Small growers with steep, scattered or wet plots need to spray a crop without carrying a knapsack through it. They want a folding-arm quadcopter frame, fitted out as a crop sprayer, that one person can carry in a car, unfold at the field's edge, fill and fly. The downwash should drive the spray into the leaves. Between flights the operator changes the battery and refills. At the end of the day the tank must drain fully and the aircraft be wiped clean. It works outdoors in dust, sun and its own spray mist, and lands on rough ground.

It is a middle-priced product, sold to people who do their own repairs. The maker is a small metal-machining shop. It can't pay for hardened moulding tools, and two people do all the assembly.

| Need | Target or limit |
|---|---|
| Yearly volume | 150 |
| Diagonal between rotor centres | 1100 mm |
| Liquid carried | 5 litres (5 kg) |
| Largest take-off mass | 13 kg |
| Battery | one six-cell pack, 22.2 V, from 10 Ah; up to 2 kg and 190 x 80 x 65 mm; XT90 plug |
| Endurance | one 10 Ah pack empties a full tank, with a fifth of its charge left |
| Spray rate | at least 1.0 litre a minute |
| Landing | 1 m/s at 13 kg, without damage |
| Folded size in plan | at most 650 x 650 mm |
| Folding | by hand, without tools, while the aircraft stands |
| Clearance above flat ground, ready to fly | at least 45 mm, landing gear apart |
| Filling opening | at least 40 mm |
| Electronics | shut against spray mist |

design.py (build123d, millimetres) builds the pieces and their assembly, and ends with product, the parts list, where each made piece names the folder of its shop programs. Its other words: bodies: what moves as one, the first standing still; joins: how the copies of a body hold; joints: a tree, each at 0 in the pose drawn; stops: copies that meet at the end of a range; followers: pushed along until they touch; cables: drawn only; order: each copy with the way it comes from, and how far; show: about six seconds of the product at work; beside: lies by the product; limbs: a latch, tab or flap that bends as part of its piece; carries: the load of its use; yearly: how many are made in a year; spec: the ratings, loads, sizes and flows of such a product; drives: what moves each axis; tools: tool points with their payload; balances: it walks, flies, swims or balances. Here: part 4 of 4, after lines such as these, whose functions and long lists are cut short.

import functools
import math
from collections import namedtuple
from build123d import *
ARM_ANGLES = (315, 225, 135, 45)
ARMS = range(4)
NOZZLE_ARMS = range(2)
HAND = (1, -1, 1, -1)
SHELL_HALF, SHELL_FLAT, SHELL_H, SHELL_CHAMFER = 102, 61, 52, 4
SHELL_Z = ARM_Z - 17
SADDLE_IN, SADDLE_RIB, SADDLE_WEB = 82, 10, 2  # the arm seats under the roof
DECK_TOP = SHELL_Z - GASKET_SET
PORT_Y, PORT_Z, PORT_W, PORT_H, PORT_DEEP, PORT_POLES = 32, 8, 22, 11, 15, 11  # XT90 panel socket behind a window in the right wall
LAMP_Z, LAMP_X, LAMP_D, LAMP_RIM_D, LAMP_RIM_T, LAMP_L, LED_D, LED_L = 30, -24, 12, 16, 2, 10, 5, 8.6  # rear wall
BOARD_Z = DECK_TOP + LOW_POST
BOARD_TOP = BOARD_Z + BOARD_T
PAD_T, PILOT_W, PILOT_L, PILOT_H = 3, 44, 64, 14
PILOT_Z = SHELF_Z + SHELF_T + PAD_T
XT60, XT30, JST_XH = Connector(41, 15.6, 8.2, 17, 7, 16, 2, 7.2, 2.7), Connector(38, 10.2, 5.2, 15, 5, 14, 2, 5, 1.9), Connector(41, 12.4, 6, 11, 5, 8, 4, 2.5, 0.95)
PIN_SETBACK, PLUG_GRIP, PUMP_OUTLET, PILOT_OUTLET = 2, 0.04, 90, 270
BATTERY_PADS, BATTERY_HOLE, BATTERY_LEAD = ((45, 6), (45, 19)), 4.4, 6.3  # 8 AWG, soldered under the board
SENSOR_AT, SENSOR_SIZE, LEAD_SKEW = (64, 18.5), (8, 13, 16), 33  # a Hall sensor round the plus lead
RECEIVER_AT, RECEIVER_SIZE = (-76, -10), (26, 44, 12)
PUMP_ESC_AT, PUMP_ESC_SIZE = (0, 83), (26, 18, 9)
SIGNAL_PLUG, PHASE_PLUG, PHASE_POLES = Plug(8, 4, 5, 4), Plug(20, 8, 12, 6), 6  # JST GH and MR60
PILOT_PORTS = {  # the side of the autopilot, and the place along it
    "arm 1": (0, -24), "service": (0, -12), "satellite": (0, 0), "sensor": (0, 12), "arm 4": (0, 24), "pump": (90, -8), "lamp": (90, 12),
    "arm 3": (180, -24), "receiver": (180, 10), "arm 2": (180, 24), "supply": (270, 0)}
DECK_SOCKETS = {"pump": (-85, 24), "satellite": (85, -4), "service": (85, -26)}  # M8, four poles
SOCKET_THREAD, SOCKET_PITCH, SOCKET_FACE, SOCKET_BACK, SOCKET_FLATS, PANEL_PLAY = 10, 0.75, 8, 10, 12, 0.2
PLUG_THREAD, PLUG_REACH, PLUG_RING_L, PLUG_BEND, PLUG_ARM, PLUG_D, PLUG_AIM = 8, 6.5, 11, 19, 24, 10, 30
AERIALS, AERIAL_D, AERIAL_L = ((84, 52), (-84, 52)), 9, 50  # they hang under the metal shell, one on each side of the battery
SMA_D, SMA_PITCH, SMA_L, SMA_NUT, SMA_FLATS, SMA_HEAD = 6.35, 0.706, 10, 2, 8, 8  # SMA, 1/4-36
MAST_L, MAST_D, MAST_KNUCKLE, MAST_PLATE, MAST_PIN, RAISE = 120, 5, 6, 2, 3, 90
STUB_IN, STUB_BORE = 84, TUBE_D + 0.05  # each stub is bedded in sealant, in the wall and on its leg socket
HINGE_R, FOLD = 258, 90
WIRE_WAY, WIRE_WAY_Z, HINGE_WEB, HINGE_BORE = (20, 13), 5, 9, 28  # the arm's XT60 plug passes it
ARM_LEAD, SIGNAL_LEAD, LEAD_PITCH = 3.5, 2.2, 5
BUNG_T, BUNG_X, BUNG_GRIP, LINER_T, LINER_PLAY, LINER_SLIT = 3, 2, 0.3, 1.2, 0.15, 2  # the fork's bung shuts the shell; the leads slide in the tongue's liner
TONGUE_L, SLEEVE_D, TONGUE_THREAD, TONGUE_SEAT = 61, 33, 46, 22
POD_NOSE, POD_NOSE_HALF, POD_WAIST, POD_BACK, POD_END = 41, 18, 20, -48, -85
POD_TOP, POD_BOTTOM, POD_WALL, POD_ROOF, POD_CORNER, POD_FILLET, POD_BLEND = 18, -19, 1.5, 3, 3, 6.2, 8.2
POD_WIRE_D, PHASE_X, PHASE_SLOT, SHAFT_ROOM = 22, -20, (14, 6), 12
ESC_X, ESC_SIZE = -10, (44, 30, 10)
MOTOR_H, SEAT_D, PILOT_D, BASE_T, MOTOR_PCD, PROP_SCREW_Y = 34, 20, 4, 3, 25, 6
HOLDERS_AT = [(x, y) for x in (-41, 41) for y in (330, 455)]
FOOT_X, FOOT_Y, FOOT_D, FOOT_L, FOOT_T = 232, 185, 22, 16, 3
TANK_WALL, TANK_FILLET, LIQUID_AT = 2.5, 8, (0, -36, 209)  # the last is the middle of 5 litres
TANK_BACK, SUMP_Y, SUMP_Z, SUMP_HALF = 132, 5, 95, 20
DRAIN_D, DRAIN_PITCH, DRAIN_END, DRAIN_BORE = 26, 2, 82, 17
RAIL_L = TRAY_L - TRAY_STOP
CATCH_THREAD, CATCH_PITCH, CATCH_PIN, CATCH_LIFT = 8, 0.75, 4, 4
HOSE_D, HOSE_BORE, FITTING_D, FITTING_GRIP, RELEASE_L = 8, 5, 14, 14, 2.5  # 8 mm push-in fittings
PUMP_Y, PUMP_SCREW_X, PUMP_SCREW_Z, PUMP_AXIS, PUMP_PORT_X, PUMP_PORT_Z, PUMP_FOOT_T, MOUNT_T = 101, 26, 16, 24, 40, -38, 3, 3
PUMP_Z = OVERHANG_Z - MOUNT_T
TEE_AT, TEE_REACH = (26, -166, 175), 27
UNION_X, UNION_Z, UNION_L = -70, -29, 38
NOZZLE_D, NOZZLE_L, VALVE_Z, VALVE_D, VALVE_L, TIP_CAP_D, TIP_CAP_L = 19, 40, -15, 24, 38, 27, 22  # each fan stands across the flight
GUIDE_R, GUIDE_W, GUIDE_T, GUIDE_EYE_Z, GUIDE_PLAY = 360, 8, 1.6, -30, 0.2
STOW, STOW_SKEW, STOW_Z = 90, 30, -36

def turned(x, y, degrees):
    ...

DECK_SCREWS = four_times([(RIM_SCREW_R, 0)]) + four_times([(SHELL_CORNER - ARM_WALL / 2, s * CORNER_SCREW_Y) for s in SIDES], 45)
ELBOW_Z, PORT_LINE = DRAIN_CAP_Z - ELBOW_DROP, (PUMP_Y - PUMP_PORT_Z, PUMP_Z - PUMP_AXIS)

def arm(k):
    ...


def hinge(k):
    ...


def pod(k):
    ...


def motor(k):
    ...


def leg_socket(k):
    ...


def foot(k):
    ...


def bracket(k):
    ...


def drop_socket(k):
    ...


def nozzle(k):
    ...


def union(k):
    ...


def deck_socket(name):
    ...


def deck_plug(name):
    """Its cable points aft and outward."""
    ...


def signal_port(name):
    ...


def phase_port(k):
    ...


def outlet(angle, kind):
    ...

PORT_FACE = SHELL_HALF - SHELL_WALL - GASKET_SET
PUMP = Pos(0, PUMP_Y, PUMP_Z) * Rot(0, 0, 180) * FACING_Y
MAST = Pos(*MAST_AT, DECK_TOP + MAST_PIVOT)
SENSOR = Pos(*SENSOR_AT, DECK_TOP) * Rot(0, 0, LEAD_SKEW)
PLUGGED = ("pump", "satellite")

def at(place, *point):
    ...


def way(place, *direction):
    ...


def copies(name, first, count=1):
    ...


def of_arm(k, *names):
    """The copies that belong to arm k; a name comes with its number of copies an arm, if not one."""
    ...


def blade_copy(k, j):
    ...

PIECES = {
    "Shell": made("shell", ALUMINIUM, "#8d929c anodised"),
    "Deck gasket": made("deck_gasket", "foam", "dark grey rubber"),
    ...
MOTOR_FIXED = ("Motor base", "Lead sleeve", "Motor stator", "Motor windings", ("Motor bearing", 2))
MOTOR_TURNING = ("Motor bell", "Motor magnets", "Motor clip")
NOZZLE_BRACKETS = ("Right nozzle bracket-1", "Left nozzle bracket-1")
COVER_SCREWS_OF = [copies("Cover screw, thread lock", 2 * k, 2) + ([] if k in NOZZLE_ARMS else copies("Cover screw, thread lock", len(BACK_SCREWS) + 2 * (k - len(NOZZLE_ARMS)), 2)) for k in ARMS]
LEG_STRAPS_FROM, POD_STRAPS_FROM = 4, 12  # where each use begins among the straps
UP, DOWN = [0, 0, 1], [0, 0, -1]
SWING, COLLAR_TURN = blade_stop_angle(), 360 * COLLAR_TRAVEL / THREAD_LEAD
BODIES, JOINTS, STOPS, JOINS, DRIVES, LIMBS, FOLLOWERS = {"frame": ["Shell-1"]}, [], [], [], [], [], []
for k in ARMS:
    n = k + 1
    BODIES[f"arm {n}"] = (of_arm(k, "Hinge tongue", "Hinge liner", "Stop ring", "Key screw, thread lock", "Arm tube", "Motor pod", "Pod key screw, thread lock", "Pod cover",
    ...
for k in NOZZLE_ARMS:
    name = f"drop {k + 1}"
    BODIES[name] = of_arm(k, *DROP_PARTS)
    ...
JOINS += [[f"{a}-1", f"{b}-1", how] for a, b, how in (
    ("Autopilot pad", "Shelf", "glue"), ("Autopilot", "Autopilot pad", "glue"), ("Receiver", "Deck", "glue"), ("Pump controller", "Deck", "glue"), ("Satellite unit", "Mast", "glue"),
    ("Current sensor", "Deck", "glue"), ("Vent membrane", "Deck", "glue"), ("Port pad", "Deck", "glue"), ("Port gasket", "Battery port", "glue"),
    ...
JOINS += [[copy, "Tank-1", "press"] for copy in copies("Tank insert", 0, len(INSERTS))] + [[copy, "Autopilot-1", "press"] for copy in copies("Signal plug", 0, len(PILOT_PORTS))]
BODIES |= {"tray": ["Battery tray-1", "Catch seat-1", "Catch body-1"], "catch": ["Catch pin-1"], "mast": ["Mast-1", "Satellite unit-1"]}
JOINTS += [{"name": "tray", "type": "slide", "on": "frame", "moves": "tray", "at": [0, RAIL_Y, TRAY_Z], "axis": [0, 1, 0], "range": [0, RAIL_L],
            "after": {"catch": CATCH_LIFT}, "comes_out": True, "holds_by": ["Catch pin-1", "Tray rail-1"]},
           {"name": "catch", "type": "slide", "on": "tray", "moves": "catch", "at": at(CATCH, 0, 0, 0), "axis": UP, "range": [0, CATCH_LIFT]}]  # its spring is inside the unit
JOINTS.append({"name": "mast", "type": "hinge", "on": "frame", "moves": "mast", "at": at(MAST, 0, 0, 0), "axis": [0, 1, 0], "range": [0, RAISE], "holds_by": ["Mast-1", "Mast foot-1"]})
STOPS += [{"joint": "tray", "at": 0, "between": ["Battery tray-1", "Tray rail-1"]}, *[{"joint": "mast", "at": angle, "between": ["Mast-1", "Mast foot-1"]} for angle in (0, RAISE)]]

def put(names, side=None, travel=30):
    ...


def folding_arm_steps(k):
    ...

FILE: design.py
def pod_steps(k):
    return [{"group": f"cover {k + 1}", "steps": [put(of_arm(k, "Pod cover")), put(of_arm(k, "Speed controller"), UP), put(of_arm(k, "Phase plug"), way(pod(k), 1, 0, 0), 10)]},
            put(of_arm(k, "Motor pod"), UP, 50), put(of_arm(k, "Pod key screw, thread lock"), UP, 10),
            put(copies("Tube strap", POD_STRAPS_FROM + 2 * k, 2), DOWN, 40), put(copies("Strap screw, thread lock", 2 * POD_STRAPS_FROM + 4 * k, 4), DOWN),
            put(of_arm(k, *MOTOR_FIXED, *MOTOR_TURNING), UP), put(of_arm(k, ("Motor screw, thread lock", 4)), DOWN, 50),
            put(f"@cover {k + 1}", DOWN, 20), put(COVER_SCREWS_OF[k], DOWN)]


def drop_steps(k):
    aft, ahead = way(drop_socket(k), 0, 1, 0), way(drop_socket(k), 0, -1, 0)
    inner, outer = of_arm(k, ("Thrust washer", 2))
    return [put(NOZZLE_BRACKETS[k], DOWN), put(of_arm(k, ("Bracket screw, thread lock", 2)), DOWN),
            {"group": f"nozzle drop {k + 1}", "steps": [put(of_arm(k, "Nozzle socket")), put(of_arm(k, "Drop tube"), DOWN), put(of_arm(k, "Nozzle adapter"), DOWN),
                                                        put(of_arm(k, "Nozzle lock nut", "Nozzle body", "Nozzle cap"), DOWN)]},
            put(f"@nozzle drop {k + 1}", ahead), *[put(name, aft, 10) for name in (inner, of_arm(k, "Wave washer"), outer, of_arm(k, "Circlip"))],
            put(of_arm(k, "Swivel stud", "Swivel elbow", "Swivel collar"), aft, 10), {"put": of_arm(k, "Feed hose"), "in_place": "threaded"},  # bent by hand and pushed in
            put(of_arm(k, "Hose union", ("Union collar", 2)), way(pod(k), -1, 0, 0), 20)]


def deck_steps():
    """All that passes through the deck, or stands on its tongue."""
    sockets, plugs = len(DECK_SOCKETS), len(PLUGGED)
    return [put(copies("Deck socket", 0, sockets), UP), put(copies("Deck socket nut", 0, sockets), DOWN), put(copies("Aerial socket", 0, 2), UP), put(copies("Aerial socket nut", 0, 2), DOWN),
            put("Vent membrane-1", UP), put(["Mast foot-1", "Mast-1"], UP), put(copies("Mast screw, thread lock", 0, 2), DOWN), put("Satellite unit-1", [-1, 0, 0]),
            *[put(of_arm(n, "Deck plug", "Deck plug ring"), DOWN, 10) for n in range(plugs)], put("Service cap-1", DOWN, 10), put(copies("Aerial", 0, 2), DOWN, 10)]


def propeller_steps(k):
    washers = of_arm(k, ("Friction washer", 4))
    return [{"group": f"propeller {k + 1}", "steps": [
        put(of_arm(k, "Hub base")), put(of_arm(k, ("Pivot bush", 2)), UP), put(washers[::2], UP), put([blade_copy(k, j) for j in range(2)], UP), put(washers[1::2], UP),
        put(of_arm(k, ("Rubber washer", 2)), UP), put(of_arm(k, "Hub cap"), UP), put(of_arm(k, ("Pivot screw", 2)), UP), put(of_arm(k, ("Pivot nut", 2)), DOWN)]}, put(f"@propeller {k + 1}", UP), put(of_arm(k, ("Hub screw, thread lock", 2)), UP)]


REAR, DECK_DROP = [0, 1, 0], 55
ORDER = [put("Shell-1"), put(copies("Root dowel", 0, 4), DOWN, 40), put("Light reflector-1", REAR), {"put": ["Status LED-1"], "path": [[0, -12, 0], [0, 0, -50]]}]
for k in ARMS:
    ORDER += [{"group": f"folding arm {k + 1}", "steps": folding_arm_steps(k)}, put(f"@folding arm {k + 1}", way(arm(k), 1, 0, 0), 50),
              put(copies("Tube strap", k), DOWN), put(copies("Strap screw, thread lock", 2 * k, 2), DOWN), *pod_steps(k), *(drop_steps(k) if k in NOZZLE_ARMS else []),
              {"group": f"leg socket {k + 1}", "steps": [put(of_arm(k, "Leg socket")), put(of_arm(k, "Socket dowel"), UP)]},
              put(f"@leg socket {k + 1}", DOWN), put(copies("Tube strap", LEG_STRAPS_FROM + 2 * k, 2), UP), put(copies("Strap screw, thread lock", 2 * LEG_STRAPS_FROM + 4 * k, 4), UP)]
ORDER += [
    {"group": "avionics", "steps": [
        put("Deck-1"), *deck_steps(), put(copies("Board post", 0, 4), UP), put(copies("Post screw, thread lock", 0, 4), DOWN),
        put("Port pad-1", UP), {"group": "port", "steps": [put("Battery port-1"), put("Port gasket-1", [1, 0, 0])]}, put("@port", UP), put("Current sensor-1", UP),
        {"group": "board", "steps": [put("Distribution board-1"), put([*copies("Arm socket", 0, 4), "Pump socket-1", "Autopilot socket-1"], UP)]}, put("@board", UP), put(copies("Shelf post", 0, 4), UP),
        put("Shelf-1", UP), put(copies("Post screw, thread lock", 4, 4), UP), put("Autopilot pad-1", UP), put("Autopilot-1", UP),
        put("Pump plug-1", REAR), put("Autopilot plug-1", [0, -1, 0]), put(["Receiver-1", "Pump controller-1"], UP, 50),
        # The plugs of the arms and the lamp are mated with the deck hanging DECK_DROP under the shell, on the slack of their leads
        *[put(f"Signal plug-{n}", way(signal_port(name), 1, 0, 0), 10) for n, name in enumerate(PILOT_PORTS, 1)], *[put(of_arm(k, "Arm plug"), way(arm(k), 1, 0, 0), 10) for k in ARMS]]},
    put("Deck gasket-1", DOWN), put("@avionics", DOWN, DECK_DROP), put(copies("Deck screw, thread lock", 0, len(DECK_SCREWS)), DOWN), put(copies("Port screw, thread lock", 0, 2), [1, 0, 0]),
    {"group": "undercarriage", "steps": [
        put("Tank-1"), put("Filler neck-1", UP), put("Drain neck-1", DOWN), put("Strainer-1", DOWN, 40), put(copies("Tank insert", 0, 4), UP), put(copies("Tank insert", 4, 4), DOWN),
        {"group": "drain", "steps": [put("Drain cap-1"), put("Drain seal-1", UP), put(["Drain elbow stud-1", "Drain elbow-1", "Elbow collar-1"], DOWN)]}, put("@drain", DOWN, 50),
        {"group": "filler", "steps": [put("Filler cap-1"), put("Breather and relief valve-1", UP), put("Filler seal-1", DOWN)]}, put("@filler", UP),
        put(copies("Tank bracket", 0, 4), DOWN, 20), put(copies("Tank washer", 0, 4), UP), put(copies("Tank screw", 0, 4), UP), put(copies("Tank nut", 0, 4), DOWN, 15),
        put("Leg-1", DOWN, 130), put("Clamp screw, thread lock-5", way(bracket(0), 1, 0, 0), 20),
        put(copies("Pump mount", 0, 4), DOWN), put("Pump-1", DOWN), put(copies("Pump screw, thread lock", 0, 4), DOWN, 60),
        put(copies("Tray rail", 0, 2), UP), put(copies("Rail screw, thread lock", 0, 4), UP), put("Battery tray-1", REAR, 260), put("Catch seat-1", UP), put(["Catch body-1", "Catch pin-1"], UP),
        {"put": ["Suction hose-1", "Pressure hose-1"], "in_place": "threaded"},  # bent by hand and pushed into their fittings
        put(["Hose tee-1", *copies("Tee collar", 0, 3)], UP, 16)]},
    put("@undercarriage", DOWN, 60)]
for k in ARMS[1:]:  # the other legs go up one by one through their loose brackets
    ORDER += [put(of_arm(k, "Leg"), DOWN, 130), put(copies("Clamp screw, thread lock", 4 + k), way(bracket(k), 1, 0, 0), 20)]
for k in ARMS:
    ORDER += [put(of_arm(k, "Leg key screw, thread lock"), way(leg_socket(k), 0, -1, 0), 10), put(copies("Clamp screw, thread lock", k), way(leg_socket(k), 1, 0, 0), 20),
              put(of_arm(k, "Foot"), way(foot(k), 0, 0, -1)), *propeller_steps(k)]
ORDER.append(put(copies("Blade holder", 0, len(HOLDERS_AT)), UP))


def cable(d, finish, *stations):
    """Each station: body, place, point and direction, the last two in that place's coordinates."""
    return {"d": d, "finish": finish, "through": [[body, at(place, *point), way(place, *direction)] for body, place, point, direction in stations]}


def fixed(*stations):
    return [("frame", Pos(), point, direction) for point, direction in stations]


def plug_back(kind, y):
    return kind.length - kind.grip + kind.plug_length, y, kind.height / 2


COIL_R, COIL_PITCH, COIL_TURNS = 6.2, 36, 3


def coil(body, k, x, y):
    """Loose turns in a tube from x on, which give 50 when they are drawn out."""
    return [(body, hinge(k), (x + COIL_PITCH * a / 360, y + u, v), (COIL_PITCH / math.tau, v, -u))
            for a in range(90, 360 * COIL_TURNS, 90) for u, v in [turned(0, COIL_R, -a)]]


def along_arm(k, y):
    """Through stub, hinge and tube to the speed controller. One coil lets the deck down; the other gives for the fold, and for the pod's cover."""
    limb, x = f"arm {k + 1}", (1, 0, 0)
    return [("frame", hinge(k), (STUB_IN + 8 - HINGE_R, y, 3), x), *coil("frame", k, STUB_IN + 25 - HINGE_R, y),
            *[(body, hinge(k), (place, y, WIRE_WAY_Z), x) for body, place in (("frame", -HINGE_WEB), ("frame", -BUNG_X), (limb, HINGE_WEB / 2), (limb, 2 * HINGE_WEB))],
            *coil(limb, k, TONGUE_L, y), (limb, pod(k), (POD_END, y, 2), x), (limb, pod(k), (POD_BACK, 0.7 * y, -6.5), (1, 0, -0.45)),
            (limb, pod(k), (ESC_X - ESC_SIZE[0] / 2, y, POD_BOTTOM + ESC_SIZE[2] - 2), x)]


def from_pilot(name, y=0):
    return "frame", signal_port(name), (SIGNAL_PLUG.length, y, 0), (1, 0, 0)


def into_socket(name):
    return "frame", deck_socket(name), (0, 0, -SOCKET_BACK), UP


def from_plug(name):
    return "frame", deck_plug(name), (PLUG_ARM, 0, PLUG_BEND), (1, 0, 0)


def arm_hose(k):
    """From the tee round the back of the leg, up behind the thigh and out along the arm to the union."""
    s, limb = HAND[k], f"arm {k + 1}"
    x, y, z = TEE_AT
    return cable(HOSE_D, "#d5dfe2 plastic", *fixed(((x + s * (TEE_REACH - FITTING_GRIP), y, z), (s, 0, 0)), ((x + s * (TEE_REACH + 4), y, z), (s, 0, 0)), ((s * 106, -142, 186), (s, 0.9, 0.5)),
                                                   ((s * 130, -104, 226), (s * 0.2, 0.4, 1)), ((s * 133, -100, 300), (s * 0.1, -0.1, 1))),
                 ("frame", arm(k), (HINGE_R - 40, s * 14, -56), (1, -s * 0.15, 0.1)), (limb, arm(k), (HINGE_R + 50, 0, GUIDE_EYE_Z - 16), (1, 0, 0.3)),
                 (limb, arm(k), (GUIDE_R, 0, GUIDE_EYE_Z), (1, 0, 0)), (limb, union(k), (-UNION_L / 2 - 6, 0, 0), (1, 0, 0)), (limb, union(k), (FITTING_GRIP - UNION_L / 2, 0, 0), (1, 0, 0)))


# 22.2 V rail: six-cell pack -> XT90 port -> two 8 AWG leads, 45 long -> distribution board. Pulling this plug cuts every drive; the radio disarms them.
#   The pack and its two straps are the operator's. The rotors' supply has no fuse, which would drop the aircraft.
#   Hover takes 78 A with a full tank and 40 A with an empty one. Leads and board bear 142 A, all drives at their peak together. The autopilot reads
#   the sum at the Hall sensor and holds it to the port's 90 A, with 120 A for ten seconds; it takes this from the common throttle, so one rotor keeps its peak.
#   Rotors 1 to 4: XT60 socket -> two 14 AWG leads in the arm -> 60 A speed controller (19 A in hover, limited to 35 A) -> MR60 plug -> three phases of up to 45 A;
#   sensorless, no brake.
#   Pump, 1.2 A: 5 A fuse -> XT30 socket -> pump controller -> M8 socket in the deck -> cable to the pump.
# 5 V rail, 1 A: step-down converter on the board -> JST XH lead, which also carries the battery's divided voltage -> autopilot.
#   From the autopilot, each on a JST GH plug: a signal lead to each speed controller and to the pump controller; leads to current sensor, status LED and receiver
#   (and on by coaxial leads to its two aerials); CAN through an M8 socket to the satellite unit; USB to the capped M8 service socket, for set-up, binding and logs.
POLES = ((1, "red rubber"), (-1, "black rubber"))
PILOT_MID, PUMP_ESC_TOP, RECEIVER_TOP, LEFT, RIGHT = PILOT_Z + PILOT_H / 2, DECK_TOP + PUMP_ESC_SIZE[2], DECK_TOP + RECEIVER_SIZE[2], (-1, 0, 0), (1, 0, 0)
CABLES = [arm_hose(k) for k in NOZZLE_ARMS]
for (s, colour), (x, y) in zip(POLES, BATTERY_PADS):
    skew, z = (*turned(-1, 0, LEAD_SKEW), 0), BOARD_Z - BATTERY_LEAD / 2
    CABLES.append(cable(BATTERY_LEAD, colour, *fixed(((PORT_FACE - PORT_DEEP, PORT_Y - s * PORT_POLES / 2, SHELL_Z + PORT_Z), LEFT),
                                                     ((SENSOR_AT[0], SENSOR_AT[1] + y - BATTERY_PADS[0][1], z), skew), ((x, y, z), skew))))
for s, colour in POLES:  # the pump socket's fused plus is its right pole
    CABLES.append(cable(2, colour, ("frame", outlet(PUMP_OUTLET, XT30), plug_back(XT30, -s * XT30.pitch / 2), RIGHT),
                        *fixed(((s * XT30.pitch / 2, PUMP_ESC_AT[1] - 11, BOARD_TOP + XT30.height / 2), REAR), ((s * XT30.pitch / 2, PUMP_ESC_AT[1] - 4, PUMP_ESC_TOP), DOWN))))
for k in ARMS:
    limb = f"arm {k + 1}"
    CABLES += [cable(ARM_LEAD, colour, ("frame", outlet(ARM_ANGLES[k], XT60), plug_back(XT60, s * XT60.pitch / 2), RIGHT), *along_arm(k, s * LEAD_PITCH)) for s, colour in POLES]
    CABLES.append(cable(SIGNAL_LEAD, "white rubber", from_pilot(limb), ("frame", arm(k), (SADDLE_IN - 14, 0, 11), (1, 0, -0.5)), *along_arm(k, 0)))
    for s, colour in ((-1, "red rubber"), (0, "black rubber"), (1, "yellow rubber")):  # the loop lets the cover down far enough to pull the plug
        CABLES.append(cable(2.8, colour, (limb, phase_port(k), (PHASE_PLUG.length, s * PHASE_POLES, 0), RIGHT), (limb, pod(k), (POD_NOSE - 7, 4 * s, -5), UP),
                            (limb, pod(k), (POD_WAIST + 4, 4 * s, 4), LEFT), (limb, pod(k), (PHASE_X + 10, 4 * s, 3), LEFT),
                            (limb, motor(k), (PHASE_X, 4 * s, -POD_ROOF - 2), UP), (limb, motor(k), (PHASE_X, 4 * s, BASE_T), UP)))
for n, colour in enumerate(("red rubber", "black rubber", "black rubber", "yellow rubber")):
    x = (n - 1.5) * JST_XH.pitch
    CABLES.append(cable(1.4, colour, ("frame", signal_port("supply"), (SIGNAL_PLUG.length, 0.6 * x, 0), RIGHT),
                        *fixed(((x, -54, PILOT_MID), (0, -1, 0)), ((x, -66, (BOARD_TOP + PILOT_MID) / 2 + 1), DOWN)), ("frame", outlet(PILOT_OUTLET, JST_XH), plug_back(JST_XH, x), LEFT)))
for s, colour in (*POLES, (0, "white rubber")):
    CABLES.append(cable(1.4, colour, from_pilot("receiver", -2 * s), *fixed(((RECEIVER_AT[0], RECEIVER_AT[1] + 2 * s, RECEIVER_TOP), DOWN))))
for s, colour in POLES:
    CABLES.append(cable(1.4, colour, from_pilot("lamp", s), *fixed(((-12 - s, 52, PILOT_MID), REAR), ((4, 66 + s, PILOT_MID + 2), RIGHT), ((16 - s, 76, PILOT_MID + 2), REAR),
                                                                 ((4, 86 - s, PILOT_MID), LEFT), ((-14, 70 - s, SHELL_Z + LAMP_Z + 2), LEFT),
                                                                 ((LAMP_X - s, SHELL_HALF - LAMP_L - 5, SHELL_Z + LAMP_Z), REAR))))  # the loop lets the deck down
COAX_Z, FLOOR_Z, AERIAL_INPUT = DECK_TOP + SMA_HEAD / 2, DECK_TOP + 2, RECEIVER_AT[1] + RECEIVER_SIZE[1] / 2
CABLES += [
    cable(1.4, "black rubber", *fixed(((AERIALS[0][0] - SMA_FLATS / 2, AERIALS[0][1], COAX_Z), LEFT), ((45, 36, FLOOR_Z), LEFT), ((-50, 30, FLOOR_Z), LEFT), ((-67, AERIAL_INPUT, COAX_Z), (0, -1, 0)))),
    cable(1.4, "black rubber", *fixed(((AERIALS[1][0] + SMA_FLATS / 2, AERIALS[1][1], COAX_Z), RIGHT), ((-70, 40, COAX_Z), (0, -1, 0)), ((-72, AERIAL_INPUT, COAX_Z), (0, -1, 0)))),
    cable(SIGNAL_LEAD, "white rubber", from_pilot("pump"), *fixed(((8, 60, PILOT_MID - 8), (0, 1, -0.8)), ((8, PUMP_ESC_AT[1] + 3, PUMP_ESC_TOP), DOWN))),
    cable(SIGNAL_LEAD, "white rubber", from_pilot("sensor"), ("frame", SENSOR, (0, 0, SENSOR_SIZE[2]), DOWN)),
    *[cable(3, "black rubber", from_pilot(name), into_socket(name)) for name in ("service", "satellite")],
    cable(3.5, "black rubber", *fixed(((-PUMP_ESC_SIZE[0] / 2, PUMP_ESC_AT[1] - 3, DECK_TOP + 5), LEFT), ((-48, 52, DECK_TOP + 6), (-1, -1, 0)),
                                      ((-60, 36, DECK_TOP + 14), (-0.5, -0.6, 1)), ((-73, 26, DECK_TOP + 22), (-1, -0.3, 0))), into_socket("pump")),
    cable(3.5, "black rubber", from_plug("pump"), *fixed(((-104, 74, 322), (0, 0.5, -1)), ((-100, 80, 250), (0.1, 0, -1)), ((-60, 80, PUMP_Z - PUMP_AXIS), RIGHT)),
          ("frame", PUMP, (18, PUMP_AXIS, 21), LEFT)),
    cable(3.5, "black rubber", from_plug("satellite"), *fixed(((103, 60, 354), (0, 1, 0.1)), ((84, 122, 366), (-0.3, 1, 0.4)), ((72, 146, 384), (-1, 0.2, 0.5))),
          ("mast", MAST, (-35, 5, 0), LEFT), ("mast", MAST, (-80, 5, 0), LEFT), ("mast", MAST, (-MAST_L, 20, 0), LEFT)),
]

product = {
    "name": "Folding-arm quadcopter, 1100 mm crop sprayer drone",
    "yearly": 150,
    "pieces": PIECES,
    "bodies": BODIES,
    "joins": JOINS,
    "joints": JOINTS,
    "stops": STOPS,
    "limbs": LIMBS,
    "followers": FOLLOWERS,
    "drives": DRIVES,
    "tools": [{"on": "Tank-1", "at": list(LIQUID_AT), "payload_kg": 5}],
    "balances": True,
    "beside": copies("Blade holder", 0, len(HOLDERS_AT)),
    "cables": CABLES,
    "order": ORDER,
    "carries": [{"on": ["Battery tray-1"], "newtons": 20}, {"on": ["Tank-1"], "newtons": 50}],
    "spec": {
        "grams": 5000, "volts": 22.2, "watts": 1700,
        "loads": [{"on": "Motor pod-1", "newtons": 64, "way": UP, "at": at(motor(0), 0, 0, 0)},  # twice a rotor's thrust in full-load hover
                  {"on": "Leg-1", "newtons": 470, "way": UP, "at": at(foot(0), 0, 0, FOOT_T)},  # 13 kg landing at 1 m/s on four feet that slide
                  {"in": "Tank-1", "bar": 0.03}, {"in": "Filler cap-1", "bar": 0.03},  # the relief valve's 15 mbar and the liquid's head
                  {"in": "Shell-1", "bar": 0.01}, {"in": "Deck-1", "bar": 0.01}],  # gaskets and bungs keep spray out; the shell breathes through its membrane
        "flows": [{"of": "water", "bar": 0.02, "in": [0, SUMP_Y, DRAIN_END + 4], "out": [PUMP_PORT_X / 2, *PORT_LINE], "bore": 4},
                  {"of": "water", "bar": 4, "in": [-PUMP_PORT_X / 2, *PORT_LINE], "out": list(TEE_AT), "bore": 4},
                  *[{"of": "water", "bar": 4, "in": at(union(k), 0, 0, 0), "out": at(nozzle(k), 0, 0, -NOZZLE_L - 12), "bore": 4} for k in NOZZLE_ARMS]]},
    "show": [
        {"move": {"mast": RAISE}, "seconds": 0.6},
        {"move": {f"rotor {k + 1}": 1440 for k in ARMS}, "seconds": 2.4, "steady": True},
        {"move": {**{f"blade {k + 1}{letter}": 90 for k in ARMS for letter in "ab"}, **{f"collar {k + 1}": COLLAR_TURN for k in ARMS},
                  **{f"drop {k + 1}": STOW for k in NOZZLE_ARMS}, "mast": 0, "catch": CATCH_LIFT}, "seconds": 1.5},
        {"move": {**{f"fold {k + 1}": FOLD for k in ARMS}, "tray": RAIL_L / 2}, "seconds": 1.8},
    ],
}
